**Six-axis collaborative arm for machine tending**

**Who needs it**
- Machine builders who load lathes and mills. They want a ready arm to build into their own cells, next to the operator and without a fence.
- The work is bored housings, gripped by a machined bore of about 30 mm.

**What it must do**
- Carry 5 kg, tool and work together.
- Reach at least 800 mm from the shoulder axis to the last wrist axis.
- Turn at least 300° on every axis.
- Move at 130°/s or more in the three main axes and 160°/s in the wrist.
- Return to a point within ±0.1 mm.
- Swap a raw part for a finished one in one visit: one gripper supplied, a place ready for a second.
- Stop on contact with a person.
- Stop and hold its load if power fails.

**What it fits**
- Tool face: ISO 9409-1-50-4-M6.
- Pedestal: top 180 mm square, four M10 threads on a 144 mm square.
- Cabinet: 48 V DC, CAN and a stop line in one cable; 200 W in typical work.
- Machine air at 5 bar.

**Limits**
- At most 30 kg with gripper and mounting, so that two people can lift it.
- IP54, for coolant mist and chips.
- A failed joint changed at the customer's within two hours.

**Business**
- 1,500 a year.
- Price to the machine builder below €14,000 without the cabinet, so factory cost must stay near €7,000.
- We turn, mill, grind, weld, bend sheet, print prototypes and assemble. Regular suppliers cast, forge, extrude, mould plastics and rubber, cut, coat and build electronics.

The designer's answer:

**What the load asks of each joint**

I set the links at 408 and 376 mm and the wrist offset at 102.5 mm, which gives 886.5 mm of reach. The worst case is the arm held level. I allow the payload's centre of mass to lie up to 225 mm from the first wrist axis.

- Shoulder: 5 × 9.81 × (0.784 + 0.225) = 49 N m. My mass budget for the arm beyond the shoulder adds about 72 N m (elbow joint 4.8 kg, wrist joints 1.5 kg each, links and flange 3.8 kg). Total: 121 N m.
- First wrist axis: 5 × 9.81 × 0.225 = 11 N m, plus about 2.4 N m for the wrist itself.

**Links side by side**

A forked elbow with both links in one plane is stiff, but the links meet. Tubes of 87 and 72 mm that start 100 mm from the axis touch when they are still 43° apart, so the elbow stops at 137°, short of the 150° each way that I need. I put the links beside each other instead, with their centre planes 121.5 mm apart. The price is twist in the links and a longer wire path.

**Two joint sizes, three of each**

One size throughout would be the cheapest to tool. But large joints in the wrist add 3 × 3.3 kg at about 0.82 m, or 80 N m, and the shoulder would need 201 N m. Six sizes would cut each run to 1,500. Two sizes give 4,500 a year of every main joint piece, and that serves the cost aim.

**Gear, motor and bearing**

A planetary gear with 3 arcminutes of play moves the tool about 0.8 mm at full reach, which rules it out. Strain wave gears have almost no play and leave the middle hollow. Size 25 is rated at 133 N m average and 207 N m peak, size 14 at 13.5 and 34 N m.

At 100:1 the large motor's 1.9 N m gives 133 N m with 70% efficiency, and 2,500 rpm gives 150°/s. The small one gives 0.25 × 100 × 0.7 = 17.5 N m, and 180°/s at 3,000 rpm.

The large crossed roller bearing takes 220 N m of tilt. The level arm puts about 125 N m on the base joint's bearing, sideways offset included. A slipping shoulder clutch puts 175 to 349 N m on it. The limit is a third of the static rating, so the maker must allow such rare stops, or the bearing must grow.

Eight M5 screws hold the flexspline on a 15 mm radius. At about 10 kN each, bare steel with friction 0.15 slips at 180 N m, below the gear's peak. A diamond-coated shim with friction 0.5 raises that to 600 N m.

**Stopping without power**

A spring drives a pin into a toothed ring on the motor shaft, and a small coil draws it back. If the ring were fixed, the payload alone would bring 17 J at 150°/s. Stopping that within 1° takes about 1,000 N m, and the gear stands 369 for a moment. So the ring slips between two bronze washers: 245 N × 0.2 × 2 faces × 23.75 mm × 100 = 233 N m at the joint. Friction between 0.15 and 0.3 makes that 175 to 349 N m. The wrist clutches slip at 21 N m.

**Housings, caps and links**

A large housing milled from solid starts as a 5 kg block and ends mostly as a 4 mm shell. I cast both sizes in A356 with a sand core, heat treat them, and machine the faces, seats and holes. The elbow is cast too, because its bend can't be turned. Caps are PC-ABS mouldings.

The links are turned 6061 tubes with 4 mm walls. At the gear's peak of 207 N m the upper tube sees 11 MPa where its seat thins the wall to 3.5 mm, and the narrower forearm 17 MPa. Tripled at the screw holes that is 51 MPa, and 6061-T6 endures about 95. Both ends of the upper tube and the elbow end of the forearm are bonded over 60 mm and locked by screws. The wrist end is only screwed, so it comes apart.

The base is turned and milled from 6061, since nearly all its faces are round. It stands on a 20 mm plate that fits the pedestal's M10 pattern. A slipping shoulder clutch at 349 N m puts 1.7 kN on one anchor across the 204 mm diagonal.

**Keeping coolant out**

At each turning seam a rubber band grips the output flange and runs a greased lip on the housing's nose. It seals on diameters, so the axial stack doesn't set its pressure. Under each cap a 2 mm foam gasket is squeezed to 1.35 mm.

**Wires inside, air outside**

Power, CAN and the stop line run through the hollow shafts from board to board. Loose fine-stranded wires take each joint's turn between two fixed points. The shortest run is 113 mm, so 175° becomes 1,550° a metre.

The air can't follow. Two 4 mm hoses beside the 4.2 mm wrist bundle need an 8.8 mm bore, and the small tube has 8.5 mm. Six hoses, four of them spare, run outside in a sleeve.

The stop line alone feeds brake coils and gate drivers. When it opens, the bridges go dead and the pins drop.

**Two grippers on a wedge**

Two plates at a right angle, each at 45° to the tool face, carry a gripper seat apiece. Half a turn of the last axis exchanges them. The bought three-jaw gripper has hardened fingers that spread from 25 to 33 mm. They hold 3 × 80 N × 0.35 = 84 N.

**Assembly and service**

Each drive is built and run in on the bench, with its clutch's slip torque checked. It is screwed to its neighbour, and the housing slides over it. The arm grows from base to elbow; the forearm and wrist are built separately, from the tool flange back, and join it there. For service the cap and its pillars come off, the wires are unplugged, and the housing's inner screws release it from the drive.

**Check against the brief**

- Payload 5 kg: not yet shown, even with the centre of mass within 225 mm of the first wrist axis. That joint then uses about 13.4 of its 13.5 N m, partly by estimate, so the weighed wrist must confirm it. Missed with the supplied gripper held out level: I estimate 2.7 kg left for the work, where 5 kg in all would allow 3.8 kg. The small joint needs the next larger gear and a stronger motor, with its clutch to match. In proportion to size, three such joints and the load's longer lever add about 25 N m at the shoulder, which has 12 left, so the upper arm must be about 80 mm shorter; that is barely enough, and the redrawn masses must confirm it.
- Reach: met, 886.5 mm, or 806.5 mm with the shorter upper arm.
- Turn: met by each joint alone, 350°; on the whole arm, with its outside hoses, to be tested. The controller must bar poses where links, tool or pedestal meet.
- Speed: met by the drives, 150 and 180°/s.
- Repeatability: to be tested. One step of the 18-bit output encoder is 0.02 mm at full reach.
- Bore of 30 mm, second gripper place: met. In a swap, both grippers and both parts count toward the payload.
- Stop on contact: to be tested. It relies on motor current; torque sensors in six joints would work against the cost aim. At full speed I expect a miss: the payload alone strikes with 17 J. So a safety scanner comes in the box. The machine builder sets it up in the cell, where it sees people before they come within reach, and the controller must by then have slowed the arm to a speed set by impact and run-on tests. That costs cycle time and the scanner, and whether the cabinet can take its signal is still to be asked.
- Power failure: the joints' holding is met by calculation, at 1.9 times the shoulder's load and 1.6 times the wrist's, or 1.4 and 1.2 at friction 0.15. Stopping is to be tested: lowering a full load at full speed, the shoulder runs on by about 20°, or 40° at friction 0.15, and further with the heavier wrist. The grip isn't met, since it goes with the air. The control valve at the machine has two coils and stays put without current, but the gripper also needs a piloted check valve in the line that spreads its fingers, opened by the air that closes them. Its place beside the gripper and its pilot hose have to be worked out. The stopping test must also show that the jolt doesn't pull the part off the fingers. At clutch friction 0.3 a 3.8 kg part pulls with about 113 N, and they hold 84, so the bench check must cap the slip torque or the gripper must be stronger.
- Tool face, pedestal, 48 V cable, 5 bar air: met, with four M6 threads on a 50 mm circle, M10 holes on the 144 mm square, one eight-core cable and 80 N a jaw at 5 bar.
- 200 W typical: to be tested.
- Mass: 26.9 kg with gripper and stand plate. The larger wrist joints bring that to about 29.5 kg, so the limit of 30 kg is to be confirmed by weighing.
- IP54: to be tested.
- Joint change in two hours: to be tested.
- Cost: not costed; the parts list must be priced against the €7,000 before release. Two joint sizes, castings, mouldings and the absence of torque sensors serve it; the scanner works against it.

Two more weak spots: the life of the twisted wires is unproven and needs an endurance run on the 113 mm length, and the outside hose loop at the wrist (750 mm against a longest taut path of 605 mm) needs trying through the whole travel.

I have yet to put the larger wrist joints, the shorter upper arm and the check valve into the model that follows, and the scanner into its parts list. All four hold up its release, and so do the pricing, the bearing maker's answer and the open question of the scanner's signal.

design.py (build123d, millimetres) builds the pieces and their assembly, and ends with product, the parts list, where each made piece names the folder of its shop programs. Its other words: bodies: what moves as one, the first standing still; joins: how the copies of a body hold; joints: a tree, each at 0 in the pose drawn; stops: copies that meet at the end of a range; couples: gears, screws, belts and cables; order: each copy with the way it comes from, and how far; show: about six seconds of the product at work; stands: false if it is held, hung or bolted down; mounted: what a wall, door or bench holds; carries: the load of its use; yearly: how many are made in a year; spec: the ratings, loads, sizes and flows of such a product; drives: what moves each axis; tools: tool points with their payload; harnesses: wires and cables with their ends, holds and runs, cut to length. Part 1 of 3:

FILE: design.py
"""Six-axis collaborative arm for 5 kg, with a wedge bracket and a pneumatic three-jaw gripper."""
import math
from collections import defaultdict
from types import SimpleNamespace

from build123d import *


# ---- Axes
SHOULDER_HEIGHT, UPPER_ARM, FOREARM = 122, 408, 376
SHOULDER_OFFSET, ELBOW_OFFSET, WRIST_OFFSET, FLANGE_OFFSET = 140.5, 121.5, 102.5, 94
LEAN, RISE, DIP = 38, 20, 45  # upper arm from upright, forearm above level, tool axis below level
SWING, RATIO = 175, 100

# ---- Fits and screws
FIT = 0.02  # off the radius of a pilot
GEAR_FIT = 0.005  # off the radius of the gear's pilots, which are H6 and h5, and of the seats that a ball bearing slides on
BOND = 0.05  # glue line
BEARING_PRESS = 0.005  # on the radius of the tight seats of ball bearings and cam, which are k5 and K7 and end at shoulders
FACE_FIT, PLATE_FIT = 0.05, 0.04  # off the radius of a module's spigot, and of its brake plate
STRETCH, LIP = 0.7, 0.3  # off the radius of a rubber band; how far a seal's lip is pressed back
BAND_W, BAND_PLAY = 7.5, 0.5  # the groove at each joint's seam, and its band's end play
BAND_T, BAND_LIP, NOSE_LEAD = 1, 1, 0.4  # the band's wall, how far its lip is stretched on the radius, and the chamfer that leads it on
SEAL_PRESS = 0.1  # on the radius of a shaft seal's rubber jacket
LEAD = 0.5  # lead-in chamfer
FLAT_PLAY = 0.1  # between the flats of cam and rotor shaft, so that only the round seat centres the cam
HEAD_ROOM = 0.5  # beside a socket screw's head, as in a DIN 974 counterbore
DOWEL_FLOAT = 1  # each way along the slot of a dowel that only clocks its piece
PITCH = {2: 0.4, 2.5: 0.45, 3: 0.5, 4: 0.7, 5: 0.8, 6: 1, 8: 1.25}
CLEAR = {2: 2.4, 2.5: 2.9, 3: 3.4, 4: 4.5, 5: 5.5, 6: 6.6, 8: 9, 10: 11}
SINK = {3: 6, 4: 7.5, 5: 9.5, 6: 11, 8: 15, 10: 18}
HEAD = {2: (3.8, 1.5), 2.5: (4.5, 2), 3: (5.5, 2.5), 4: (7, 3), 5: (8.5, 4), 6: (10, 5), 8: (13, 6)}  # ISO 4762: head, key
BUTTON = {2.5: (4.7, 1.4, 1.5), 3: (5.7, 1.65, 2)}  # ISO 7380: head, height, key
CSK_D, CSK_SUNK = 6.72, 0.2  # ISO 10642 M3 head, and how far it lies under a round face


def two_sizes(**rows):
    return [SimpleNamespace(**{name: pair[k] for name, pair in rows.items()}) for k in (0, 1)]


# ---- Joint modules (large, small). Z is the joint's axis, toward the cap; X is the branch's axis.
LARGE, SMALL = two_sizes(
    name=("Large", "Small"),
    r=(58, 38), wall=(4, 3), blend=(4, 3),
    end=(-63, -49), face=(-65.5, -51.5),  # the housing's end, the output face
    nose_r=(55.8, 36.3),  # the housing's end under the seam band
    crease=(-47, -35), crease_slope=(14, 10), crease_step=(0.7, 0.6),
    rim=(45, 31.5), rim_slope=(13, 11),
    branch=(75, 51), branch_r=(56, 36),
    top=(80, 60), cap_r=(56, 36.4), cap_wall=(2.4, 1.6), cap_roof=(3.4, 2), cap_edge=(3, 3), bead=(3.5, 2.5), crown=(0, 1.5),
    cap_angles=((45, 135, 225, 315), (60, 180, 300)), cap_pocket=(3.2, 4.5), pocket_d=(8.6, 6),
    dowel=(4, 3), dowel_length=(16, 12),
    # module face: pilot and screw ring
    bolt_r=(50, 31.5), bolts=(12, 6), bolt=(4, 3), bolt_depth=(8.5, 7), bolt_phase=(22.5, 42.5),
    pilot_r=(44, 26), pilot=(7, 6), branch_flange=(12, 9.5),
    # shelf that carries the drive, and bosses for the cap's posts
    shelf=(-34.5, -30), shelf_t=(8, 6), skirt_r=(54.4, 35.2), boss=(34, 23.5), boss_r=(3.7, 3.2), post=(40, 30), post_screw=(3, 2.5),
    # output flange and cable tube
    flange_r=(54, 34.8), flange_t=(5, 4), well_r=(30, 17), hub_bolt_r=(23.5, 10.5), hub_bolts=(8, 6), hub_bolt=(5, 3),
    tube_r=(9.5, 5.5), tube_bore=(8, 4.25), tube_collar=(12, 7.5),
    # crossed roller bearing, which the gear's maker supplies with it; it may be tilted by a third of its static moment rating
    seat=(-59.5, -47.5), cup=(-41, -35), race_r=(32, 16.5), roller_d=(5, 3), row=(-47.5, -39), tilt=(220, 41), bearing_r=(45, 26.5), tie_head=(-53, -43), tie_length=(50, 40),
    # strain wave gear
    gear=(25, 14), pitch_r=(31.75, 17.8), spline_r=(44, 25), spline_w=(10, 6), tie_r=(40, 22), o_ring=(70, 38), cord=(1, 0.6),
    cup_boss_r=(20, 11.5), cup_boss=(5, 3), cup_bolt_r=(15, 8.5), cam_hub_r=(17, 11), cam_hub=(6, 5), cam_bore=(12, 7.25), cam_flat=(11.4, 6.85), cam_neck_r=(14, 8.5),
    case_r=(46, 28), case_bore=(32.75, 18.5), lug_r=(53.9, 34.7), scallop_at=(53, 40),
    # motor
    floor=(-9, -11), stator_r=(42.5, 25), gap_r=(31.5, 17.5), rotor_bore=(25.5, 13), stack=(6.5, 3), stack_l=(18, 8), overhang=(1, 2), winding=(5.5, 4), lead_d=(2, 1.4), motor_amps=(9.4, 1.6),
    ball_bearing=("6805", "6802"), journal_r=(12.5, 7.5), ball_r=(18.5, 12), ball_w=(7, 5), shaft_bore=(10, 6),
    front_bearing=(-4.5, -7), seal_r=(17.5, 11.5), seal_w=(4, 3), retainer_r=(21.5, 15),
    # pin brake
    brake=(27, 16), brake_t=(2, 1.5), brake_bore=(21, 14.5), brake_r=(27, 17.5), tooth_r=(32, 22), clutch_r=(17.5, 11.5), clutch_screw=(8, 5),
    spring_t=(1.7, 0.5), spring_strip=(0.5, 0.25), spring_turns=(2, 1), spring_waves=(3, 4), spring_free=(5.2, 2.2), spring_force=(245, 34), spring_shim=(0.3, 0),
    plate=(35, 21.6), plate_t=(8.6, 6.6), pin_at=(29.5, 20), pin_d=(4, 3), coil_d=(16, 12), coil_l=(20, 16), coil_thread=(10, 8),
    # encoders and drive board
    ring_r=(18, 12), steady_bore=(9, 5), steady_r=(12, 7.5), steady_w=(4, 3),
    board_r=(45, 27.5), board_post_r=(37, 21.5), board_post=(12, 10), bundle_r=(3.2, 2.1), leg_bow=(2.5, 0.5), mount_z=(32.3, 18), mount_angle=(15, 0),
    inner_socket=((37.5, 272, 178), (14, 0)), outer_socket=((22.5, 12), (21, 0)), motor_socket=((14, 90, 180), (17.5, 90)),  # radius, angle, turn
    brake_socket=((14.5, 180), (12, 251, 19)), encoder_socket=((38, 301.5, 58.5), (18.5, 270)),
    # ratings at the joint: the gear's limits for average and for repeated peak torque, and degrees a second
    rated=(133, 13.5), peak=(207, 34), speed=(150, 180),
)
FLOOR_T, SHIM_T, PRELOAD_T, WASHER_T, RING_W, BOARD_T, PIN_STROKE = 9, 0.15, 1, 0.6, 3, 1.6, 3
CUP_PILOT, RETAINER_T, DOG_D, DOG_L, DOG_NOTCH, LINING_T, LINING_FLAT, COIL_NOSE = 1.5, 1, 2, 1, 3, 0.5, 0.8, 1
TUBE_COLLAR_T, TUBE_COLLAR_PLAY = 1.5, 0.3  # the cable tube's collar lies free in the output flange, so that the screws squeeze only the friction shim
STUD_L, PILLAR_THREAD, PILLAR_FLOOR = 6, 7.5, 1  # a spacer pillar's stud and thread at most, and the brass between them at least
PLATE_SCREW_ANGLES, BOARD_ANGLES, BRAKE_TEETH, TOOTH_W, LEAD_SLOT = (0, 120, 240), (45, 135, 225, 315), 6, 5, 10
READER, READER_SCREWS, READER_GAP = (15, 7, 8), 10, 0.4
ENCODER_NETS, TOOL_NETS = ["+3V3", "GND", "ROTOR_CLK", "ROTOR_DATA", "JOINT_CLK", "JOINT_DATA"], ["GND", "VTOOL", "DI0", "DI1", "DO0", "DO1", "AI0", "AI1"]
BUS_NETS, FEED_SOCKET = ["+48V", "+48V", "GND", "GND", "CANH", "CANL", "STOP"], (33, 332, -50)
BRACKET_T, BRACKET_LEG, BRACKET_HUB, TIE_POST_H, BOSS_H, BOSS_STOCK = 2, 3.4, 5.5, 6, 12, 1.2
TIE_WINDOW, SHUT_OFF = (3.3, 3), 3.5  # the window under the tie post's head, and the lean of its sides, where steel shuts on steel
TIE_MOUNT, TIE_SCREW_SUNK, NOTCH_D, NOTCH_DEPTH, GROMMET_AT, GROMMET_L = (13, 8, 3.5), 0.5, 20, 5, 46, 5
GASKET_T, GASKET_GAP = 2, 1.35  # closed-cell foam, squeezed by a third
CAP_DRAFT, RIB_PITCH, RIB_GROOVE, RIB_DEPTH, GROOVES, CROWN_R, CAP_WASHER = 1.3, 7, 3.8, 1.4, 14, 30, (1.6, 3.5, 0.5)
CAP_FIELD, CAP_LAND = (2 * RIB_PITCH, 64), 1.5  # the plain field amid the ribs, and the rim round each screw
CAP_TABS, TAB, TAB_REACH = 6, (3, 2), 4  # ribs in the cap that reach past the gasket into the housing
for m in (LARGE, SMALL):
    m.flange_rim, m.flange_top = m.face + m.flange_t, m.seat + 1
    m.spline = m.floor - m.spline_w
    m.dog_z = m.spline - m.cam_hub / 2
    m.roller = m.roller_d / math.sqrt(2)
    m.cup_seat, m.floor_top, m.retainer = m.cup - CUP_PILOT, m.floor + FLOOR_T, m.front_bearing + m.ball_w
    m.spring_seat = m.brake + m.brake_t + LINING_T
    m.clutch = m.spring_seat + m.spring_shim + m.spring_t
    m.plate_r, m.plate_top = m.stator_r + 0.5, m.plate + m.plate_t
    m.steady = m.plate_top + 1
    m.tail, m.tube_end = m.steady - 0.4, m.steady + m.steady_w + 1 + RING_W
    m.tie_post = -m.bundle_r - 1.8
    m.board = m.plate_top + m.board_post
    m.board_top = m.board + BOARD_T
    m.reader_y, m.reader_z = -(m.ring_r + READER_GAP + READER[1] / 2), m.tube_end - READER[2]  # its top is level with the output ring's in both sizes
    m.reader_land = round(m.reader_z - m.plate_top, 3)
    m.lead_r = (m.stator_r + m.case_r) / 2 - 0.2
    m.lead_z = m.stack + m.stack_l + m.winding / 2
    m.dowel_floor, m.slot_w, m.slot_depth = m.branch_r - 2 - m.dowel_length, m.dowel + FIT, m.pilot - 1
    m.boss_bore = m.case_r + 0.5
    m.scallop_r = m.scallop_at - m.case_r - 0.1

# ---- Base
BASE_R, BASE_T, BASE_BOLT_R, BASE_DOWEL, BARREL_R = 85, 19, 73, 6, 56.5
STAND_W, STAND_T, STAND_CORNER, STAND_EDGE = 180, 20, 1.5, 0.5  # top plate of the pedestal
ANCHOR, ANCHOR_PITCH, ANCHOR_SUNK = 10, 144, 10  # four sunk socket screws hold it on the pedestal: 1.7 kN on one of them at 349 N m
BASE_TOP = SHOULDER_HEIGHT + LARGE.face
SOCKET_ANGLE, BLOCK_X, SOCKET_X, SOCKET_Z, SOCKET_BOSS = -135, 54.5, 79, 34, 30
# M17 power connector, 7 + PE: coupling thread M17 x 1, square flange and its screws, panel bore; the plug is 21 across, goes 10 on and stands 52 out
COUPLING_D, SOCKET_FLANGE, SOCKET_SCREWS, SOCKET_BORE, SOCKET_MOUTH, PLUG_R, PLUG_ON = 17, 26, 19.8, 17, 13, 10.5, 10
PLUG_L = SOCKET_MOUTH + 52
BASE_ROOM_R, BASE_CLOCK, COVER_R, COVER_DEPTH, COVER_T, COVER_SCREW_R = 55, 187.5, 64, 4, 1.5, 59.5
EARTH_AT, EARTH_Z, BASE_SLOT_DEPTH = (0, 49.5), 10, 6

# ---- Upper arm and forearm
UPPER_R, FORE_R, TUBE_WALL = 43.5, 36, 4
UPPER_SEAT_R, FORE_SEAT_R, SPIGOT_FLANGE, SPIGOT_L, WRIST_SPIGOT_L, WRIST_FLANGE, WRIST_HEAD = 40, 32.5, 5, 60, 20, 4.5, 2.7
UPPER_LOCK_ANGLES, ELBOW_LOCK_ANGLES, ELBOW_LOCK_Z = (45, 135, 225, 315), (-45, 0, 45), 12  # cross screws that clock and lock the bonded tubes
SPIGOT_TIE_R, SPIGOT_TIE_ANGLE = 37, -15  # thread in a tube spigot's end for the elbow's tie mount
UPPER_TUBE_L = UPPER_ARM - 2 * (LARGE.branch + SPIGOT_FLANGE)
COLLAR_R, COLLAR_L, COLLAR_WALL, COLLAR_SCREW_X, COLLAR_SCREW_Z, COLLAR_SPLIT, COLLAR_GRIP, COLLAR_SEAT = 56.6, 24, 2.7, 49, 16, 0.15, 3, 47.5
COLLAR_MOUTH_Y, COLLAR_MOUTH_ANGLE, COLLAR_OUTLET_D = (10, 16), 35, 4  # the pockets of the screw's head and tip open where their skin is still 0.7 thick
ELBOW_FACE, ELBOW_END, ELBOW_THROAT, ELBOW_RING_W, ELBOW_RING_R, ELBOW_CLOCK = ELBOW_OFFSET + LARGE.face, 66, 10, 2.5, 34.5, 10.5
ELBOW_WALLS = (10, 7, 5, 4.5, 4.5, 6, 9)  # from the joint to the tube
FORE_TUBE_L = FOREARM - SMALL.branch - WRIST_FLANGE - ELBOW_END - ELBOW_RING_W
ELBOW_RING = (ELBOW_RING_R - STRETCH, FORE_R + 0.3, ELBOW_RING_W)
FORE_GROOVE_R, BAND_LAND = 35.3, 1
WRIST_SCREW_Z, WRIST_SCREW_ANGLES = BAND_LAND + BAND_W / 2, [SMALL.bolt_phase + 30 + 60 * k for k in range(6)]

# ---- Tool flange: ISO 9409-1-50-4-M6
TOOL_L, TOOL_SPIGOT_R, TOOL_SPIGOT_L, TOOL_BOLT_R, TOOL_RECESS_R, TOOL_DOWEL, TOOL_THREAD_L = FLANGE_OFFSET + SMALL.face, 31.5, 6.5, 25, 15.75, 6, 8.5
TOOL_DOWEL_DEPTH = 6.5  # in the flange and in the plate on it
TOOL_ROOM, TOOL_BOARD_R, TOOL_POST_R, TOOL_POST, TOOL_POST_ANGLES = 30, 25.5, SMALL.board_post_r, 5, (115, 205, 340)
TOOL_DECK = 2 * TOOL_POST + BOARD_T - TOOL_ROOM
TOOL_BUS_SOCKET, TOOL_IO_SOCKET, TOOL_BRACKET_TURN = (18.5, 48, 180), (9, 270), TOOL_POST_ANGLES[0] - BOARD_ANGLES[1]
TOOL_CLOCK, TOOL_SOCKET_ANGLE, TOOL_SOCKET_Z, TOOL_SOCKET_SEAT = 17.5, 270, -14, 35

# ---- Wedge bracket and gripper, about the middle of the tool flange
WEDGE_W, SLANT_T, SLANT_RECESS, CHEEK_T, WEDGE_FRONT, WEDGE_BOTTOM, WEDGE_PITCH, MITRE_SCREW = 82, 12, 3, 11, -53, -62, 31, 8.5
WEDGE_INSIDE = (SLANT_T - SLANT_RECESS) * math.sqrt(2)
FRONT_L = -WEDGE_FRONT - WEDGE_BOTTOM - WEDGE_INSIDE
LEVEL_L = FRONT_L - CHEEK_T
SLANT_ENDS = ((2 * WEDGE_BOTTOM + WEDGE_INSIDE) / math.sqrt(2), (-2 * WEDGE_FRONT - WEDGE_INSIDE) / math.sqrt(2))
WEDGE_ROW = (-WEDGE_PITCH, 0, WEDGE_PITCH)
FRONT_SEAT, LEVEL_SEAT, SEAT_R, SEAT_DEPTH, SEAT_BOLT_R, SEAT_DOWEL_ANGLE, SADDLE_AT = 54.5, 50, 26.5, 2, 22, 70, 40
FRONT_SIDE_HOLES, LEVEL_SIDE_HOLES, SLANT_SIDE_HOLE = (20, 47), (11, 38), 52  # spare M3 threads for hose clips
MITRE_DOWEL, MITRE_DOWELS, DOWEL_PROUD = 11.5, (-WEDGE_PITCH / 2, WEDGE_PITCH / 2), 4
DOWEL_ROOM = DOWEL_PROUD + 0.5
GRIPPER_R, GRIPPER_L, JAW_STROKE, JAW_SCREWS, JAW_PROUD = 26, 43, 4, (16, 23), 1
FINGER_FOOT, FINGER_W, FINGER_L, FINGER_IN, FINGER_R, FINGER_OUT = 8, 14, 37, 3, 12.5, 29
SERRATIONS, SERRATION_PITCH, SERRATION_W, SERRATION_DEPTH = 12, 2, 1.5, 0.5
GRIPPER_PLUG = (-82, 7)  # round the gripper, below its seat
PORTS = ((-50, 9, 90), (-5, 26, 70))  # round the gripper, below its seat, turn of the outlet

# ---- Hose sleeve
SLEEVE_R, STRAP_W, STRAP_T, SADDLE_H, SADDLE_TURN = 6.3, 4, 1.2, 12, 10
VALVES_AT, SHOULDER_LOOP = [130, 0, -15], ([180, -20, 40], [250, -100, 35], [230, -190, 15], [140, -225, 7], [45, -192, 12], [-30, -137, 42], [-64, -112, 90], [-76, -96, 150], [-92, -92, 185])
ELBOW_LOOP = ([-255, -128, 365], [-310, -118, 385], [-352, -90, 415], [-368, -45, 470], [-330, -15, 528])
WRIST_LOOP = ([80, 65, 575], [60, 150, 565], [110, 185, 535], [175, 115, 525], [235, 5, 545], [275, -125, 580])  # one open loop behind wrist 1
WRIST_LOOP_L = 750  # the longest taut way round the wrist is 605, at -160, 90 and -175 degrees; the rest is for the bends at its two ties
UPPER_STRAPS, FORE_STRAPS = ((110, 135), (121, 135), (286, 105)), ((100, 90), (309, 185))  # along the link, round it

UP = (Align.CENTER, Align.CENTER, Align.MIN)
DOWN = (Align.CENTER, Align.CENTER, Align.MAX)


# ---------------------------------------------------------------- features
def tan(degrees):
    return math.tan(math.radians(degrees))


def polar(r, degrees):
    return r * math.cos(math.radians(degrees)), r * math.sin(math.radians(degrees))


def circle_of(r, count, start=0):
    return [polar(r, start + 360 * k / count) for k in range(count)]


def on_top(points, z):
    return [Pos(x, y, z) for x, y in points]


def underneath(points, z):
    return [Pos(x, y, z) * Rot(180, 0, 0) for x, y in points]


def radial(r, degrees, z):
    """On a round face, with Z pointing out of it."""
    return Rot(0, 0, degrees) * Pos(r, 0, z) * Rot(0, 90, 0)


def section(*corners):
    """Half section about Z through (r, z) corners; a third number chamfers the corner."""
    points = []
    for k, corner in enumerate(corners):
        here = Vector(corner[:2])
        sides = (corners[k - 1], corners[(k + 1) % len(corners)])
        points += [here + (Vector(side[:2]) - here).normalized() * corner[2] for side in sides] if len(corner) > 2 else [here]
    with BuildSketch(Plane.XZ, mode=Mode.PRIVATE) as sketch:
        with BuildLine():
            Polyline(*points, close=True)
        make_face()
    return sketch.sketch


def ring_section(inner, outer, low, high):
    return section((inner, low), (outer, low), (outer, high), (inner, high))


def drill(places, d, depth):
    add([place * Solid.make_cylinder(d / 2, depth, Plane.XY.offset(-depth)) for place in places], mode=Mode.SUBTRACT)


def clear_above(places, d, height):
    drill([place * Pos(0, 0, height) for place in places], d, height)


def tap(places, size, depth):
    """Blind thread, drilled two pitches deeper."""
    drill([place * Pos(0, 0, 0.5) for place in places], size, depth + 0.5)
    drill(places, size - PITCH[size], depth + 2 * PITCH[size])


def countersink(places, depth, sunk=CSK_SUNK):
    drill(places, CLEAR[3], depth)
    rim = CSK_D / 2 + sunk
    add([place * Solid.make_cone(1, rim, rim - 1, Plane.XY.offset(1 - rim)) for place in places], mode=Mode.SUBTRACT)


def slanted(z, slope):
    return Plane(Pos(0, 0, z) * Rot(0, -slope, 0))


def branch_face(m):
    """Z points out of the branch, X toward the cap."""
    return Location(Plane((m.branch, 0, 0), x_dir=(0, 0, 1), z_dir=(1, 0, 0)))


def face_bolts(m):
    return circle_of(m.bolt_r, m.bolts, m.bolt_phase)


def module_face(m, face):
    """Screw ring and clocking dowel of a face that takes an output flange or a spigot."""
    tap([face * place for place in on_top(face_bolts(m), 0)], m.bolt, m.bolt_depth)
    drill([face * radial(m.branch_r + 1, 0, -m.pilot / 2)], m.dowel, m.branch_r + 2 - m.pilot_r)


def dowel_slot(m, z):
    """Open to the pilot's end, so that the dowel only clocks it and the screwed faces seat"""
    with BuildSketch(Plane.XY.offset(z - m.pilot), mode=Mode.PRIVATE) as slot:
        SlotCenterPoint((m.pilot_r, 0), (m.dowel_floor, 0), m.slot_w)
    extrude(slot.sketch, amount=m.slot_depth, dir=(0, 0, 1), mode=Mode.SUBTRACT)


def clocking_slot(place, d, depth):
    """Lies along Y, toward the dowel or pilot that locates the piece, so that their distance may scatter"""
    with BuildSketch(Plane(place), mode=Mode.PRIVATE) as slot:
        SlotCenterToCenter(2 * DOWEL_FLOAT, d + FIT, rotation=90)
    extrude(slot.sketch, amount=-depth, mode=Mode.SUBTRACT)


def plain_ring(inner, outer, width):
    with BuildPart() as ring:
        revolve(ring_section(inner, outer, 0, width), Axis.Z)
    return ring.part


# ---------------------------------------------------------------- made pieces of a joint module
def housing_skin(m, stock=0):
    """Barrel and branch, with the slanted crease near the output; stock lengthens the three ends."""
    with BuildPart() as skin:
        with Locations((0, 0, m.end - 10)):
            Cylinder(m.r, m.top - m.end + 10, rotation=(0, 0, 180), align=UP)
        extrude(Plane(branch_face(m)).offset(stock) * Face(Wire.make_circle(m.branch_r)), amount=-m.branch - stock)
        fillet(skin.edges().filter_by(GeomType.BSPLINE), m.blend)
        with BuildPart(mode=Mode.SUBTRACT):
            revolve(ring_section(m.r - m.crease_step, m.r + 1, m.end - 10, 0), Axis.Z)
            split(bisect_by=slanted(m.crease, -m.crease_slope), keep=Keep.BOTTOM)
        split(bisect_by=slanted(m.rim, m.rim_slope).offset(stock), keep=Keep.BOTTOM)
        split(bisect_by=Plane.XY.offset(m.end - stock), keep=Keep.TOP)
    return skin.part


def housing_room(m, stock=0):
    """What the sand core leaves hollow"""
    with BuildPart() as room:
        revolve(section((0, m.end - 20), (m.r - m.wall - stock, m.end - 20), (m.r - m.wall - stock, m.shelf + 1), (m.r - m.wall, m.shelf + 2), (m.r - m.wall, m.top), (0, m.top)), Axis.Z)
        Cylinder(m.branch_r - m.wall, m.branch - m.branch_flange, rotation=(0, 90, 0), align=UP)
        Cylinder(m.pilot_r - stock, m.branch + 20, rotation=(0, 90, 0), align=UP)
        revolve(section((m.case_r - stock, m.shelf - 1), (m.skirt_r - 0.3, m.shelf - 1), (m.skirt_r - 0.3, m.shelf), (m.r - 2, m.shelf), (m.r - 2, m.shelf + m.shelf_t), (m.case_r - stock, m.shelf + m.shelf_t)), Axis.Z, mode=Mode.SUBTRACT)
        with BuildSketch(Plane.XY.offset(m.boss + 1)):
            with Locations([Rot(0, 0, angle) * Pos(m.boss_bore - BOSS_STOCK, 0) for angle in m.cap_angles]):
                RectangleRounded(16, 2 * m.boss_r, 2, align=(Align.MIN, Align.CENTER))
        extrude(amount=-BOSS_H, mode=Mode.SUBTRACT)
    return room.part


def cap_screws(m):
    return [polar(m.bolt_r, angle) for angle in m.cap_angles]


def shelf_notch(m):
    """The drive's tie mount passes here, so that the housing lifts off its drive"""
    return underneath([polar(m.case_r + NOTCH_DEPTH - NOTCH_D / 2, m.mount_angle)], m.shelf)


def make_housing(m):
    with BuildPart() as housing:
        add(housing_skin(m))
        add(housing_room(m), mode=Mode.SUBTRACT)
        revolve(section((0, m.end), (m.skirt_r + NOSE_LEAD, m.end), (m.skirt_r, m.end + NOSE_LEAD), (m.skirt_r, m.shelf), (m.case_r + LEAD, m.shelf), (m.case_r - 1, m.shelf + LEAD + 1), (0, m.shelf + LEAD + 1)), Axis.Z, mode=Mode.SUBTRACT)
        revolve(section((m.nose_r - NOSE_LEAD, m.end), (m.r + 5, m.end), (m.r + 5, m.face + BAND_W), (m.nose_r, m.face + BAND_W), (m.nose_r, m.end + NOSE_LEAD)), Axis.Z, mode=Mode.SUBTRACT)
        drill([Pos(0, 0, m.boss + 2)], 2 * m.boss_bore, BOSS_H + 2)  # the drive's way between the bosses, cut in one set-up with its seat
        with Locations(branch_face(m)):
            Cone(m.pilot_r - 1, m.pilot_r + LEAD, 1 + LEAD, align=DOWN, mode=Mode.SUBTRACT)
        drill(underneath(circle_of(m.bolt_r, m.bolts, 30), m.shelf), CLEAR[m.bolt], m.shelf_t)
        drill(shelf_notch(m), NOTCH_D, m.shelf_t)
        clear_above(on_top(cap_screws(m), m.boss), 2 * m.boss_r + 1.6, m.top)
        tap(on_top(cap_screws(m), m.boss), m.post_screw, 7)
        module_face(m, branch_face(m))
    return housing.part


def cap_rim(m):
    return slanted(m.rim, m.rim_slope).offset(GASKET_GAP)


def make_cap(m):
    taper, inner, roof, well = m.top * tan(CAP_DRAFT), m.cap_r - m.cap_wall, m.top - m.cap_roof, m.boss + m.post
    with BuildPart() as cap:
        Cone(m.cap_r + taper, m.cap_r, m.top - m.crown, align=UP)
        fillet(cap.edges().sort_by(Axis.Z)[-1], m.cap_edge)
        if m.crown:
            with Locations((0, 0, m.top)):
                Cone(CROWN_R + m.crown, CROWN_R, m.crown, align=DOWN)
        with BuildPart() as bead:  # along the slanted rim
            Cone(m.r + 1, m.r + 1 - m.top * tan(0.6), m.top, align=UP)
            split(bisect_by=cap_rim(m).offset(m.bead), keep=Keep.BOTTOM)
            fillet(bead.edges().sort_by(Axis.Z)[-1], 1)
        split(bisect_by=cap_rim(m), keep=Keep.TOP)
        with BuildPart(mode=Mode.SUBTRACT):
            revolve(section((0, 0), (inner + taper, 0), (inner, roof - m.crown, 1), (CROWN_R, roof - m.crown), (CROWN_R - 1.5, roof), (0, roof)), Axis.Z)
            with Locations(on_top(cap_screws(m), well)):
                Cone(m.pocket_d / 2 + 1.3, m.pocket_d / 2 + 1.6, 8, align=UP, mode=Mode.SUBTRACT)
        for width, reach in ((TAB[0] + 1.5, 0), (TAB[0], GASKET_GAP + TAB_REACH)):  # ribs on the wall, and their ends, which centre cap and gasket
            with BuildPart():
                with BuildSketch(Plane.XY.offset(roof - m.crown + 0.2)):
                    with PolarLocations(m.r - m.wall - 0.1 - TAB[0], CAP_TABS, 180 / CAP_TABS):
                        Rectangle(width, TAB[1], align=(Align.MIN, Align.CENTER))
                extrude(amount=-m.top, taper=0.6)
                split(bisect_by=cap_rim(m).offset(-reach), keep=Keep.TOP)
        if m is LARGE:
            with BuildPart(mode=Mode.SUBTRACT):  # grooves between the ribs
                with BuildSketch(Plane.XZ):
                    with Locations([(RIB_PITCH * (k - (GROOVES - 1) / 2), m.top - RIB_DEPTH / 2) for k in range(GROOVES)]):
                        Trapezoid(RIB_GROOVE, RIB_DEPTH, 70, rotation=180)
                extrude(amount=m.r, both=True)
                with Locations((0, 0, m.top)):
                    Cone(m.cap_r - m.cap_edge - 1.5, m.cap_r - m.cap_edge - 0.2, 2, align=DOWN, mode=Mode.INTERSECT)
                    Box(*CAP_FIELD, 2, align=DOWN, mode=Mode.SUBTRACT)
                with Locations(on_top(cap_screws(m), m.top)):
                    Cone(m.pocket_d / 2 + CAP_LAND + 0.5, m.pocket_d / 2 + CAP_LAND, 2, align=DOWN, mode=Mode.SUBTRACT)
        with Locations(on_top(cap_screws(m), m.top)):
            Cone(m.pocket_d / 2, m.pocket_d / 2 + 0.2, m.cap_pocket, align=DOWN, mode=Mode.SUBTRACT)
        drill(on_top(cap_screws(m), m.top), CLEAR[m.post_screw], m.top - well)
    return cap.part


def gasket_radii(m):
    return [(r / math.cos(math.radians(m.rim_slope)), r) for r in (m.r, m.r - m.wall - 0.1)]


def make_gasket(m):  # self-adhesive on the cap's side
    outer, inner = gasket_radii(m)
    with BuildPart() as gasket:
        with BuildSketch():
            Ellipse(*outer)
            Ellipse(*inner, mode=Mode.SUBTRACT)
        extrude(amount=GASKET_T)
    return gasket.part


def make_band(m):
    """As moulded. Its foot is stretched onto the output flange and its greased lip over the housing's nose, so both seal on diameters, whatever the gap between them."""
    foot, outer, lip = m.flange_r - STRETCH, m.nose_r + BAND_T, m.nose_r - BAND_LIP
    heel, top = m.end - m.face - BAND_PLAY, BAND_W - BAND_PLAY
    with BuildPart() as band:
        revolve(section((foot, 0, 0.3), (outer, 0, 0.4), (outer, top, 0.3), (m.nose_r + 0.3, top), (lip, top - 1.5), (lip, top - 1.8), (m.nose_r, top - 3.2), (m.nose_r, heel), (foot, heel)), Axis.Z)
    return band.part


def make_seam_ring():
    return make_band(LARGE)


def make_wrist_band():
    return make_band(SMALL)


def make_forearm_band():  # covers the screws at the tube's end
    with BuildPart() as band:
        revolve(section((FORE_GROOVE_R - STRETCH, 0), (FORE_R + 0.8, 0, 0.4), (FORE_R + 0.8, BAND_W, 0.4), (FORE_GROOVE_R - STRETCH, BAND_W)), Axis.Z)
    return band.part


def make_elbow_ring():  # trim over a bonded joint
    return plain_ring(*ELBOW_RING)


def hub_bolts(m):
    return circle_of(m.hub_bolt_r, m.hub_bolts)


def cup_bolts(m):
    return circle_of(m.cup_bolt_r, m.hub_bolts, 180 / m.hub_bolts)


def make_output_flange(m):  # the heads of its screws stand free on the turned rim
    nose, hub, recess = m.face - m.pilot, m.bolt_r - HEAD[m.bolt][0] / 2 - HEAD_ROOM, m.seat - TUBE_COLLAR_T - TUBE_COLLAR_PLAY
    with BuildPart() as flange:
        revolve(section((m.tube_bore, m.face, 1), (m.well_r, m.face), (m.well_r, nose, LEAD), (m.pilot_r - FACE_FIT, nose, LEAD), (m.pilot_r - FACE_FIT, m.face), (m.flange_r, m.face),
                        (m.flange_r, m.flange_rim, 0.3), (hub, m.flange_rim), (hub, m.flange_top, 0.3), (m.race_r, m.flange_top, 0.3), (m.race_r, m.seat - SHIM_T),
                        (m.tube_collar + 0.1, m.seat - SHIM_T), (m.tube_collar + 0.1, recess), (m.tube_bore, recess)), Axis.Z)
        drill(on_top(face_bolts(m), m.flange_rim), CLEAR[m.bolt], m.flange_t)
        drill(on_top(hub_bolts(m), m.seat), CLEAR[m.hub_bolt], m.seat - m.face)
        dowel_slot(m, m.face)
    return flange.part


def make_cable_tube(m):  # its end runs in a bearing and carries the output encoder's ring
    low, end = m.seat - TUBE_COLLAR_T, m.steady_bore - GEAR_FIT
    with BuildPart() as tube:
        revolve(section((m.tube_bore, low), (m.tube_collar, low, 0.3), (m.tube_collar, m.seat), (m.tube_r - FIT, m.seat), (m.tube_r - FIT, m.steady), (end, m.steady),
                        (end, m.tube_end, 0.2), (m.tube_bore, m.tube_end, 0.3)), Axis.Z)
    return tube.part


def scallops(m):
    return circle_of(m.scallop_at, m.bolts, 30 + 180 / m.bolts)


def make_gear_case(m, stock=0):  # the driver reaches the output flange's screws through its scallops
    front, lip, bore, bearing, spline = m.cup - 2.5, m.spline + 2, m.case_bore, m.bearing_r - stock, m.spline_r - stock
    with BuildPart() as case:
        revolve(section((bore, m.cup - 0.5), (bearing, m.cup - 0.5), (bearing, front, 0.3), (m.lug_r, front, LEAD), (m.lug_r, m.shelf, LEAD), (m.case_r - FACE_FIT, m.shelf),
                        (m.case_r - FACE_FIT, lip, LEAD), (spline, lip, 0.3), (spline, m.spline), (bore, m.spline)), Axis.Z)
        drill(on_top(scallops(m), m.shelf), 2 * m.scallop_r, m.shelf - front)
        drill(on_top(circle_of(m.bolt_r, m.bolts, 30), m.shelf), m.bolt, m.shelf - front)
        drill(on_top(circle_of(m.tie_r, m.bolts), m.spline), CLEAR[m.bolt], m.spline - front)
    return case.part


def tie_mount_face(m):
    return radial(m.case_r - 0.2, m.mount_angle, m.mount_z)


def retainer_screws(m):
    return circle_of(m.retainer_r, 3, 30)


def make_stator_carrier(m):
    outer, lip, floor_top, ledge, web, seat = m.case_r - 0.2, m.floor - 2, m.floor_top, m.stator_r - 0.4, m.seal_r - 0.7, m.ball_r - BEARING_PRESS
    with BuildPart() as carrier:
        revolve(section((m.seal_r, m.floor, 0.3), (m.spline_r, m.floor), (m.spline_r, lip, 0.3), (outer, lip, LEAD), (outer, m.plate_top, LEAD), (m.plate_r, m.plate_top, LEAD),
                        (m.plate_r, m.plate), (m.stator_r + FIT, m.plate), (m.stator_r + FIT, m.stack), (ledge, m.stack), (ledge, floor_top), (seat, floor_top, 0.3), (seat, m.front_bearing),
                        (web, m.front_bearing), (web, m.floor + m.seal_w), (m.seal_r, m.floor + m.seal_w)), Axis.Z)
        drill(on_top(circle_of(m.tie_r, m.bolts), floor_top), m.bolt, FLOOR_T)
        tap(on_top(retainer_screws(m), floor_top), 2.5, 5.5)
        with BuildSketch(Plane.XZ):  # way for the motor's leads
            with Locations((0, m.lead_z + 21)):
                SlotCenterToCenter(38, LEAD_SLOT, rotation=90)
        extrude(amount=-m.case_r, mode=Mode.SUBTRACT)
        countersink([radial(outer, angle, m.plate + m.plate_t / 2) for angle in PLATE_SCREW_ANGLES], 5)
        drill([tie_mount_face(m)], 3, 5)
    return carrier.part


def make_bearing_retainer(m):  # clamps the front bearing's outer ring, so that it takes the gear's thrust both ways
    proud = m.retainer - m.floor_top
    with BuildPart() as retainer:
        revolve(ring_section(m.ball_r - 1.3, m.retainer_r + 3, 0, proud + RETAINER_T), Axis.Z)
        if proud:
            chamfer(retainer.edges().filter_by(GeomType.CIRCLE).group_by(SortBy.RADIUS)[-1], 0.3)
            drill([Pos(0, 0, proud)], 2 * m.ball_r + 0.2, m.ball_w)
        drill(on_top(retainer_screws(m), proud + RETAINER_T), CLEAR[2.5], m.ball_w)
    return retainer.part


def journals(m):
    """The rotor shaft's ground seats for cam, front bearing and rear bearing: radius, from, to."""
    step = m.front_bearing + 0.3
    return (m.cam_bore + BEARING_PRESS, m.spline - m.cam_hub, step), (m.journal_r - GEAR_FIT, step, m.retainer), (m.journal_r + BEARING_PRESS, m.plate, m.tail)


def cam_screws(m, r):
    return [radial(r, angle, m.dog_z) for angle in (0, 180)]


def clutch_screws(m):
    return circle_of(m.clutch_r, 4, 45)


def make_rotor_shaft(m, stock=0):
    (cam, nose, step), (front, _, front_end), (rear, rear_end, tail) = ((r + stock, low, high) for r, low, high in journals(m))
    rotor_top, shoulder, lining = m.stack + m.stack_l + m.overhang, m.journal_r + 1.2, m.brake - LINING_T
    with BuildPart() as shaft:
        revolve(section((m.shaft_bore, nose), (cam, nose, 0.3), (cam, step), (front, step + 0.3), (front, front_end), (shoulder, front_end),
                        (shoulder, m.stack), (m.rotor_bore - FIT, m.stack, LEAD), (m.rotor_bore - FIT, rotor_top), (m.brake_r, rotor_top), (m.brake_r, lining),
                        (m.brake_bore - 0.15, lining), (m.brake_bore - 0.15, m.clutch), (shoulder, m.clutch), (shoulder, rear_end), (rear, rear_end), (rear, tail, 0.3), (m.shaft_bore, tail)), Axis.Z)
        with Locations((0, 0, lining)):
            with PolarLocations(m.brake_bore - LINING_FLAT + 1, 2):  # flats that drive the friction washers
                Box(2, m.brake_bore, m.clutch - lining, align=UP, mode=Mode.SUBTRACT)
        with Locations((0, 0, nose)):
            with PolarLocations(m.cam_flat + 1, 2, 90):  # flats that clock the cam from the start of its seat, and drive it
                Box(2, m.cam_bore, step - nose, align=UP, mode=Mode.SUBTRACT)
        with Locations((0, 0, m.dog_z)):
            with PolarLocations(m.cam_flat + 1, 2):  # cross notches for the set screws' dogs, which keep the cam on against the gear's thrust
                Box(2, m.cam_bore, DOG_NOTCH, mode=Mode.SUBTRACT)
        tap(on_top(clutch_screws(m), m.clutch), 2.5, m.clutch_screw + 0.5)
    return shaft.part


def make_friction_washer(m):  # one on each side of the brake ring
    with BuildPart() as washer:
        with BuildSketch():
            Circle(m.brake_r - 0.5)
            with BuildSketch(mode=Mode.SUBTRACT):
                Circle(m.brake_bore)
                Rectangle(2 * (m.brake_bore - LINING_FLAT + 0.1), 2 * m.brake_r, mode=Mode.INTERSECT)
        extrude(amount=LINING_T)
    return washer.part


def make_brake_ring(m):  # the pin catches its teeth, and it slips between the friction washers
    with BuildPart() as ring:
        with BuildSketch() as outline:
            Circle(m.brake_r)
            with PolarLocations(m.tooth_r / 2, BRAKE_TEETH, 180 / BRAKE_TEETH):
                Rectangle(m.tooth_r, TOOTH_W)
            fillet(outline.vertices().filter_by(lambda v: abs(v.Y) > 1), 1)
            Circle(m.brake_bore, mode=Mode.SUBTRACT)
        extrude(amount=m.brake_t)
    return ring.part


def make_preload_ring(m):  # screwed down on the shaft, it holds the clutch spring at its working height
    with BuildPart() as ring:
        revolve(ring_section(m.journal_r + 1.3, m.brake_r - 0.5, 0, PRELOAD_T), Axis.Z)
        drill(on_top(clutch_screws(m), PRELOAD_T), 2.7, PRELOAD_T)
    return ring.part


def board_posts(m):
    return [polar(m.board_post_r, angle) for angle in BOARD_ANGLES]


def reader_screws(m):
    return [(side * READER_SCREWS / 2, m.reader_y) for side in (-1, 1)]


def make_brake_plate(m):
    outer, pocket, lip = m.plate_r - PLATE_FIT, m.plate + m.ball_w + WASHER_T, m.ball_r - 2
    with BuildPart() as plate:
        revolve(section((m.ball_r, m.plate, 0.3), (outer, m.plate), (outer, m.plate_top, 0.3), (lip, m.plate_top), (lip, pocket), (m.ball_r, pocket)), Axis.Z)
        coil = on_top([(-m.pin_at, 0)], m.plate_top)
        if m.reader_land:  # lifts the reader to its tracks; the solenoid's seat is spot-faced through it
            revolve(ring_section(m.ring_r + 1, m.ring_r + READER[1] + 2, m.plate_top, m.reader_z), Axis.Z)
            clear_above(coil, m.coil_d + 1, m.reader_land)
        drill(coil, m.coil_thread, m.plate_t)
        drill(on_top(board_posts(m), m.plate_top), m.post_screw, m.plate_t)
        drill(on_top(reader_screws(m), m.reader_z), 2, m.reader_z - m.plate)
        tap([radial(outer, angle, m.plate + m.plate_t / 2) for angle in PLATE_SCREW_ANGLES], 3, 4.5)
    return plate.part


def make_drive_board(m):
    with BuildPart() as board:
        with BuildSketch():
            Circle(m.board_r)
            Circle(m.tube_bore + 0.5, mode=Mode.SUBTRACT)
            with Locations((-m.pin_at - 10, 0)):  # the solenoid stands through it
                SlotCenterToCenter(20, m.coil_d + 1.5, mode=Mode.SUBTRACT)
            with Locations((0, m.lead_r + 2), (0, -m.board_r)):  # the motor's and the reader's leads come up here
                RectangleRounded(LEAD_SLOT + 2, 9, 1.5, mode=Mode.SUBTRACT)
            with Locations(board_posts(m)):
                Circle(m.post_screw / 2 + 0.1, mode=Mode.SUBTRACT)
        extrude(amount=BOARD_T)
    return board.part


def tie_window(m):
    """The mould's core reaches up here to the underside of the post's head."""
    return Pos(m.tie_post - 2.4, 0, 0) * Solid.extrude_taper(Face.make_rect(*TIE_WINDOW), (0, 0, BRACKET_T + TIE_POST_H), SHUT_OFF)


def make_cable_bracket(m):  # the wires are tied under the head of its post where they leave the tube
    post, feet = (m.tie_post, 0), board_posts(m)[1:3]
    with BuildPart() as bracket:
        with BuildSketch():
            for foot in feet:  # bowed out of the way of the bus plug
                SlotArc(Edge.make_three_point_arc(foot, (Vector(foot) + Vector(post)) / 2 - Vector(m.leg_bow, 0), post), BRACKET_LEG)
            with Locations((m.tie_post - 1, 0)):  # joins the legs to the post beside the window
                Circle(BRACKET_HUB / 2)
            with Locations(feet):
                Circle(m.post_screw + 0.4)
                Circle(CLEAR[m.post_screw] / 2, mode=Mode.SUBTRACT)
        extrude(amount=BRACKET_T)
        with Locations((*post, BRACKET_T)):
            Cone(1.65, 1.55, TIE_POST_H, align=UP)
        with Locations((m.tie_post - 1.2, 0, BRACKET_T + TIE_POST_H)):
            Box(4, 1.8, 1.5, align=UP)
        add(tie_window(m), mode=Mode.SUBTRACT)
    return bracket.part


# ---------------------------------------------------------------- base, links and tool flange
BASE_FACE = Pos(0, 0, BASE_TOP) * Rot(0, 0, BASE_CLOCK)
BLOCK_FACE, SOCKET_FACE = radial(BLOCK_X, 0, SOCKET_Z), radial(SOCKET_X, 0, SOCKET_Z)
SOCKET_HOLES = circle_of(SOCKET_SCREWS / math.sqrt(2), 4, 45)
BASE_DOWELS = underneath(circle_of(BASE_BOLT_R, 2, 90), 0)


def make_base():
    m = LARGE
    with BuildPart() as base:
        revolve(section((COVER_R, 0), (BASE_R, 0, LEAD), (BASE_R, BASE_T, 1.5), (BARREL_R, BASE_T), (BARREL_R, BASE_TOP, 0.3), (m.pilot_r, BASE_TOP, LEAD),
                        (m.pilot_r, EARTH_Z, 1), (BASE_ROOM_R, EARTH_Z), (BASE_ROOM_R, COVER_DEPTH), (COVER_R, COVER_DEPTH)), Axis.Z)
        with Locations((BLOCK_X + 5, 0, BASE_T)):
            Box(10, 2 * SOCKET_BOSS, BASE_TOP, align=UP, mode=Mode.SUBTRACT)
        module_face(m, BASE_FACE)
        bolts = on_top(circle_of(BASE_BOLT_R, 4, 45), BASE_T - 3)
        drill(bolts, CLEAR[8], BASE_T)
        clear_above(bolts, SINK[8], 3)
        drill(BASE_DOWELS, BASE_DOWEL, BASE_T)
        clocking_slot(BASE_DOWELS[1], BASE_DOWEL, BASE_SLOT_DEPTH)
        drill([BLOCK_FACE], SOCKET_BORE, 14)
        drill([BLOCK_FACE * place for place in on_top(SOCKET_HOLES, 0)], 3, 14)
        tap(underneath(circle_of(COVER_SCREW_R, 4), COVER_DEPTH), 3, 7.5)
        tap(underneath([EARTH_AT], EARTH_Z), 4, 9)
    return base.part


def make_socket_block():
    length = SOCKET_X - BLOCK_X
    with BuildPart() as block:
        Box(2 * (SOCKET_Z - BASE_T), SOCKET_BOSS, length, align=UP)
        drill([Pos(0, 0, length)], SOCKET_BORE, length)
        drill(on_top(SOCKET_HOLES, length), CLEAR[3], length)
    return block.part


STAND_BOLTS, STAND_DOWELS = circle_of(BASE_BOLT_R, 4, SOCKET_ANGLE + 45), circle_of(BASE_BOLT_R, 2, SOCKET_ANGLE + 90)
STAND_ANCHORS = on_top(circle_of(ANCHOR_PITCH / math.sqrt(2), 4, 45), STAND_T - ANCHOR_SUNK)

def make_stand_plate():  # the pedestal under it and the pedestal's screws are left out
    with BuildPart() as plate:
        with BuildSketch():
            RectangleRounded(STAND_W, STAND_W, STAND_CORNER)
        extrude(amount=STAND_T)
        chamfer(plate.edges().filter_by(Plane.XY), STAND_EDGE)
        drill(on_top(STAND_BOLTS, STAND_T), 8, STAND_T)
        drill(on_top(STAND_DOWELS, STAND_T), BASE_DOWEL, STAND_T)
        drill(STAND_ANCHORS, CLEAR[ANCHOR], STAND_T)
        clear_above(STAND_ANCHORS, SINK[ANCHOR], ANCHOR_SUNK)
    return plate.part


def make_base_cover():
    with BuildPart() as cover:
        Cylinder(COVER_R - 0.3, COVER_T, align=UP)
        drill(on_top(circle_of(COVER_SCREW_R, 4), COVER_T), CLEAR[3], COVER_T)
    return cover.part


def upper_locks(r):
    return [radial(r, angle, COLLAR_SCREW_Z) for angle in UPPER_LOCK_ANGLES]


SPIGOT_TIE = Rot(0, 0, SPIGOT_TIE_ANGLE) * underneath([(SPIGOT_TIE_R, 0)], -LARGE.pilot)[0]


def make_tube_spigot():  # screwed to its housing first, then bonded and screwed into the upper tube
    m, bore, top = LARGE, UPPER_SEAT_R - 6, SPIGOT_FLANGE + SPIGOT_L
    with BuildPart() as spigot:
        revolve(section((bore, -m.pilot, 1), (m.pilot_r - FACE_FIT, -m.pilot, LEAD), (m.pilot_r - FACE_FIT, 0), (m.bolt_r + 3.5, 0), (m.bolt_r + 3.5, SPIGOT_FLANGE),
                        (UPPER_SEAT_R - BOND, SPIGOT_FLANGE), (UPPER_SEAT_R - BOND, top, 1), (bore, top, 1)), Axis.Z)
        drill(on_top(face_bolts(m), SPIGOT_FLANGE), CLEAR[m.bolt], SPIGOT_FLANGE)
        drill([radial(UPPER_SEAT_R, angle, COLLAR_SCREW_Z) for angle in (90, 270)], 4, 8)
        drill(upper_locks(UPPER_SEAT_R), 3, 8)
        tap([SPIGOT_TIE], 3, 6)
        dowel_slot(m, 0)
    return spigot.part


def tube_section(outer, seat, length):
    inner, deep = outer - TUBE_WALL, SPIGOT_L + 1
    return section((seat, 0, LEAD), (outer, 0), (outer, length), (seat, length, LEAD), (seat, length - deep), (inner, length - deep), (inner, deep), (seat, deep))


UPPER_TUBE_HOLES = [radial(UPPER_R, angle, z) for angle in (90, 270) for z in (COLLAR_SCREW_Z - SPIGOT_FLANGE, UPPER_TUBE_L + SPIGOT_FLANGE - COLLAR_SCREW_Z)]
UPPER_TUBE_LOCKS = [end * lock for end in (Pos(0, 0, -SPIGOT_FLANGE), Pos(0, 0, UPPER_TUBE_L + SPIGOT_FLANGE) * Rot(180, 0, 0)) for lock in upper_locks(UPPER_R)]


def make_upper_tube():
    with BuildPart() as tube:
        revolve(tube_section(UPPER_R, UPPER_SEAT_R, UPPER_TUBE_L), Axis.Z)
        drill(UPPER_TUBE_HOLES, CLEAR[4], 6)
        countersink(UPPER_TUBE_LOCKS, 5)
    return tube.part


COLLAR_HEAD = Pos(COLLAR_SCREW_X, COLLAR_GRIP, COLLAR_SCREW_Z) * Rot(-90, 0, 0)
COLLAR_THREAD = Pos(-COLLAR_SCREW_X, 0, COLLAR_SCREW_Z) * Rot(90, 0, 0)
COLLAR_OUTLET = Pos(-COLLAR_SCREW_X, 9, COLLAR_SCREW_Z) * Rot(-90, 0, 0)
COLLAR_LOCK = radial(COLLAR_SEAT, 90, COLLAR_SCREW_Z)


COLLAR_FACE = Plane((0, COLLAR_SPLIT, 0), z_dir=(0, 1, -tan(1)))


def collar_moulding():
    skirt, ledge, arch = LARGE.bolt_r + 3.7, SPIGOT_FLANGE + 4.4, 17
    with BuildPart() as collar:
        with BuildSketch(Plane.XZ):
            with BuildLine():
                Polyline((UPPER_R + 2.8, COLLAR_L), (UPPER_R, COLLAR_L), (UPPER_R + 0.2, ledge), (skirt, ledge), (skirt + 0.2, 0), (COLLAR_R, 0), (COLLAR_R - 0.2, ledge))
                RadiusArc((COLLAR_R - 0.2, ledge), (UPPER_R + 2.8, COLLAR_L), -arch)
            make_face()
        revolve(axis=Axis.Z, revolution_arc=180)
        split(bisect_by=COLLAR_FACE, keep=Keep.TOP)
        with BuildPart(mode=Mode.SUBTRACT):  # hollow between the screw bosses
            with BuildSketch(Plane.XZ):
                with BuildLine():
                    Polyline((UPPER_R + 2, COLLAR_L - COLLAR_WALL), (UPPER_R - 1, COLLAR_L - COLLAR_WALL), (UPPER_R - 1, ledge), (skirt, ledge))
                    RadiusArc((skirt, ledge), (UPPER_R + 2, COLLAR_L - COLLAR_WALL), COLLAR_WALL - arch)
                make_face()
            revolve(axis=Axis.Z, revolution_arc=90)
            split(bisect_by=COLLAR_FACE.offset(COLLAR_GRIP + 0.2), keep=Keep.TOP)
            split(bisect_by=Plane((4.7, 0, 0), z_dir=(1, 0, -tan(1))), keep=Keep.TOP)
            mirror(about=Plane.YZ)
            with Locations((-COLLAR_SCREW_X, 0, COLLAR_SCREW_Z - 3)):
                Box(6.5, 20, COLLAR_L, align=UP, mode=Mode.SUBTRACT)
    return collar.part


def collar_mouths():
    """Place and diameter of the step that blunts each pocket's lip; it stands a third of the diameter further out."""
    for side, y, d in zip((1, -1), COLLAR_MOUTH_Y, (SINK[3], COLLAR_OUTLET_D)):
        out, up = polar(d / 3, COLLAR_MOUTH_ANGLE)
        yield Pos(side * (COLLAR_SCREW_X + out), y, COLLAR_SCREW_Z + up) * Rot(-90, 0, 0), d


def make_collar_half():
    with BuildPart() as collar:
        add(collar_moulding())
        drill([COLLAR_HEAD], CLEAR[3], COLLAR_GRIP)
        clear_above([COLLAR_HEAD], SINK[3], 30)
        drill([COLLAR_OUTLET], 3, 10)
        clear_above([COLLAR_OUTLET], COLLAR_OUTLET_D, 30)
        for mouth, d in collar_mouths():
            clear_above([mouth], d, 30)
        drill([COLLAR_LOCK], CLEAR[4], 6)
        clear_above([COLLAR_LOCK], SINK[4], 12)
    return collar.part


ELBOW_MOUNT = Pos(0, 0, ELBOW_FACE) * Rot(0, 0, ELBOW_CLOCK)
ELBOW_NECK = radial(ELBOW_END, 0, 0)
ELBOW_LOCKS = [ELBOW_NECK * radial(FORE_SEAT_R, angle, ELBOW_RING_W + ELBOW_LOCK_Z) for angle in ELBOW_LOCK_ANGLES]
FORE_TUBE_LOCKS = [radial(FORE_R, angle, FORE_TUBE_L - ELBOW_LOCK_Z) for angle in ELBOW_LOCK_ANGLES]


def elbow_bend(walls):
    """A quarter turn that narrows from the large joint to the forearm."""
    rings = []
    for k, wall in enumerate(walls):
        angle = 90 * k / (len(walls) - 1)
        r = FORE_R + (LARGE.branch_r - FORE_R) * math.cos(math.radians(angle)) ** 2
        place = Pos(ELBOW_END, 0, FORE_R + ELBOW_THROAT) * Rot(0, -angle, 0) * Pos(-ELBOW_THROAT - r, 0, 0)
        rings.append(place * Face(Wire.make_circle(r - wall)))
    with BuildPart() as bend:
        loft(rings)
    return bend.part


def make_elbow():
    tip, rise = ELBOW_RING_W + SPIGOT_L, ELBOW_FACE - FORE_R - ELBOW_THROAT
    with BuildPart() as elbow:
        add(elbow_bend([0] * len(ELBOW_WALLS)))
        add(elbow_bend(ELBOW_WALLS), mode=Mode.SUBTRACT)
        revolve(section((LARGE.pilot_r, ELBOW_FACE - rise), (LARGE.branch_r, ELBOW_FACE - rise), (LARGE.branch_r, ELBOW_FACE), (LARGE.pilot_r, ELBOW_FACE, LEAD)), Axis.Z)
        bore = FORE_R - ELBOW_WALLS[-1]
        revolve(ELBOW_NECK * section((bore, 0), (ELBOW_RING_R, 0), (ELBOW_RING_R, ELBOW_RING_W), (FORE_SEAT_R - BOND, ELBOW_RING_W), (FORE_SEAT_R - BOND, tip, LEAD), (bore, tip)), Axis.X)
        module_face(LARGE, ELBOW_MOUNT)
        drill(ELBOW_LOCKS, 3, 7)
    return elbow.part


def make_forearm_tube():
    with BuildPart() as tube:
        revolve(tube_section(FORE_R, FORE_SEAT_R, FORE_TUBE_L), Axis.Z)
        revolve(ring_section(FORE_GROOVE_R, FORE_R, BAND_LAND, BAND_LAND + BAND_W), Axis.Z, mode=Mode.SUBTRACT)
        countersink([radial(FORE_GROOVE_R, angle, WRIST_SCREW_Z) for angle in WRIST_SCREW_ANGLES] + FORE_TUBE_LOCKS, 5)
    return tube.part


def make_wrist_spigot():
    m, bore = SMALL, SMALL.pilot_r - 7
    with BuildPart() as spigot:
        revolve(section((bore, -m.pilot, 1), (m.pilot_r - FACE_FIT, -m.pilot, LEAD), (m.pilot_r - FACE_FIT, 0), (FORE_R, 0), (FORE_R, WRIST_FLANGE), (FORE_SEAT_R - FIT, WRIST_FLANGE),
                        (FORE_SEAT_R - FIT, WRIST_SPIGOT_L, LEAD), (bore, WRIST_SPIGOT_L, 1)), Axis.Z)
        heads = on_top(face_bolts(m), WRIST_HEAD)
        drill(heads, CLEAR[m.bolt], WRIST_HEAD)
        clear_above(heads, SINK[m.bolt], WRIST_SPIGOT_L)
        tap([radial(FORE_SEAT_R, angle, WRIST_FLANGE + WRIST_SCREW_Z) for angle in WRIST_SCREW_ANGLES], 3, 8.5)
        dowel_slot(m, 0)
    return spigot.part


TOOL_SOCKET = radial(TOOL_SOCKET_SEAT, TOOL_SOCKET_ANGLE, TOOL_SOCKET_Z)
TOOL_POSTS = [polar(TOOL_POST_R, angle) for angle in TOOL_POST_ANGLES]


def make_tool_flange():  # ISO 9409-1-50-4-M6
    m, shoulder = SMALL, TOOL_SPIGOT_L - TOOL_L
    with BuildPart() as flange:
        revolve(section((0, 6 - TOOL_L), (TOOL_RECESS_R, 6 - TOOL_L), (TOOL_RECESS_R, -TOOL_L, LEAD), (TOOL_SPIGOT_R - FIT, -TOOL_L, LEAD), (TOOL_SPIGOT_R - FIT, shoulder),
                        (m.branch_r, shoulder, 1.5), (m.branch_r, 0), (m.pilot_r, 0, LEAD), (m.pilot_r, -TOOL_ROOM), (0, -TOOL_ROOM)), Axis.Z)
        module_face(m, Rot(0, 0, TOOL_CLOCK))
        tap(underneath(circle_of(TOOL_BOLT_R, 4, 45), -TOOL_L), 6, TOOL_THREAD_L)
        drill(underneath([(0, TOOL_BOLT_R)], -TOOL_L), TOOL_DOWEL, TOOL_DOWEL_DEPTH)
        tap(on_top(TOOL_POSTS, -TOOL_ROOM), 2.5, 7)
        drill([TOOL_SOCKET], 8, 11)
        clear_above([TOOL_SOCKET], 13, 2)
    return flange.part


def make_tool_board():
    with BuildPart() as board:
        Cylinder(TOOL_BOARD_R, BOARD_T, align=UP)
        drill(on_top(TOOL_POSTS, BOARD_T), 2.7, BOARD_T)
    return board.part


# ---------------------------------------------------------------- wedge bracket and fingers
SLANT_CLOCK = Pos(0, TOOL_BOLT_R, 0)
SLANT_SCREWS = [(x, y) for y in (SLANT_ENDS[0] + MITRE_SCREW, SLANT_ENDS[1] - MITRE_SCREW) for x in WEDGE_ROW]
SLANT_DOWELS = underneath([(x, y) for y in (SLANT_ENDS[0] + MITRE_DOWEL, SLANT_ENDS[1] - MITRE_DOWEL) for x in MITRE_DOWELS], SLANT_RECESS - SLANT_T)
SADDLE_FACE, SLANT_SIDE = (Pos(-WEDGE_W / 2, y, SLANT_RECESS - SLANT_T / 2) * Rot(0, -90, 0) for y in (SADDLE_AT, SLANT_SIDE_HOLE))
FRONT_SIDE = [Pos(WEDGE_W / 2, y, -CHEEK_T / 2) * Rot(0, 90, 0) for y in FRONT_SIDE_HOLES]
LEVEL_SIDE = [Pos(-WEDGE_W / 2, y, -CHEEK_T / 2) * Rot(0, -90, 0) for y in LEVEL_SIDE_HOLES]


def dowel_holes(places, depth):
    drill(places, 3, depth)
    drill(places, 2.8, depth + 0.6)


def make_slant_plate():
    low = SLANT_RECESS - SLANT_T
    with BuildPart() as plate:
        with Locations((0, sum(SLANT_ENDS) / 2, low)):
            Box(WEDGE_W, SLANT_ENDS[1] - SLANT_ENDS[0], SLANT_T, align=UP)
        clear_above([Pos()], 2 * TOOL_SPIGOT_R, SLANT_RECESS)  # ISO 9409-1-50-4-M6
        drill(on_top(circle_of(TOOL_BOLT_R, 4, 45), 0), CLEAR[6], SLANT_T)
        drill([SLANT_CLOCK], TOOL_DOWEL, SLANT_T)
        clocking_slot(SLANT_CLOCK, TOOL_DOWEL, TOOL_DOWEL_DEPTH)
        drill(on_top(SLANT_SCREWS, SLANT_RECESS), CLEAR[4], SLANT_T)
        drill(on_top(SLANT_SCREWS, SLANT_RECESS), SINK[4], 6)
        dowel_holes(SLANT_DOWELS, 10 - DOWEL_PROUD)
        tap([SADDLE_FACE], 4, 8)
        tap([SLANT_SIDE], 3, 5)
    return plate.part


def mitre(length):
    """The mitred face, from its sharp edge."""
    return Pos(0, length, 0) * Rot(-135, 0, 0)


def mitre_threads(length):
    return [mitre(length) * Pos(x, MITRE_SCREW, 0) for x in WEDGE_ROW]


def mitre_dowels(length):
    return [mitre(length) * Pos(x, MITRE_DOWEL, 0) for x in MITRE_DOWELS]


def mitre_slot(length):
    return mitre_dowels(length)[1] * Rot(0, 0, 90)


def seat_holes(seat, count, start):
    return [(x, seat + y) for x, y in circle_of(SEAT_BOLT_R, count, start)]
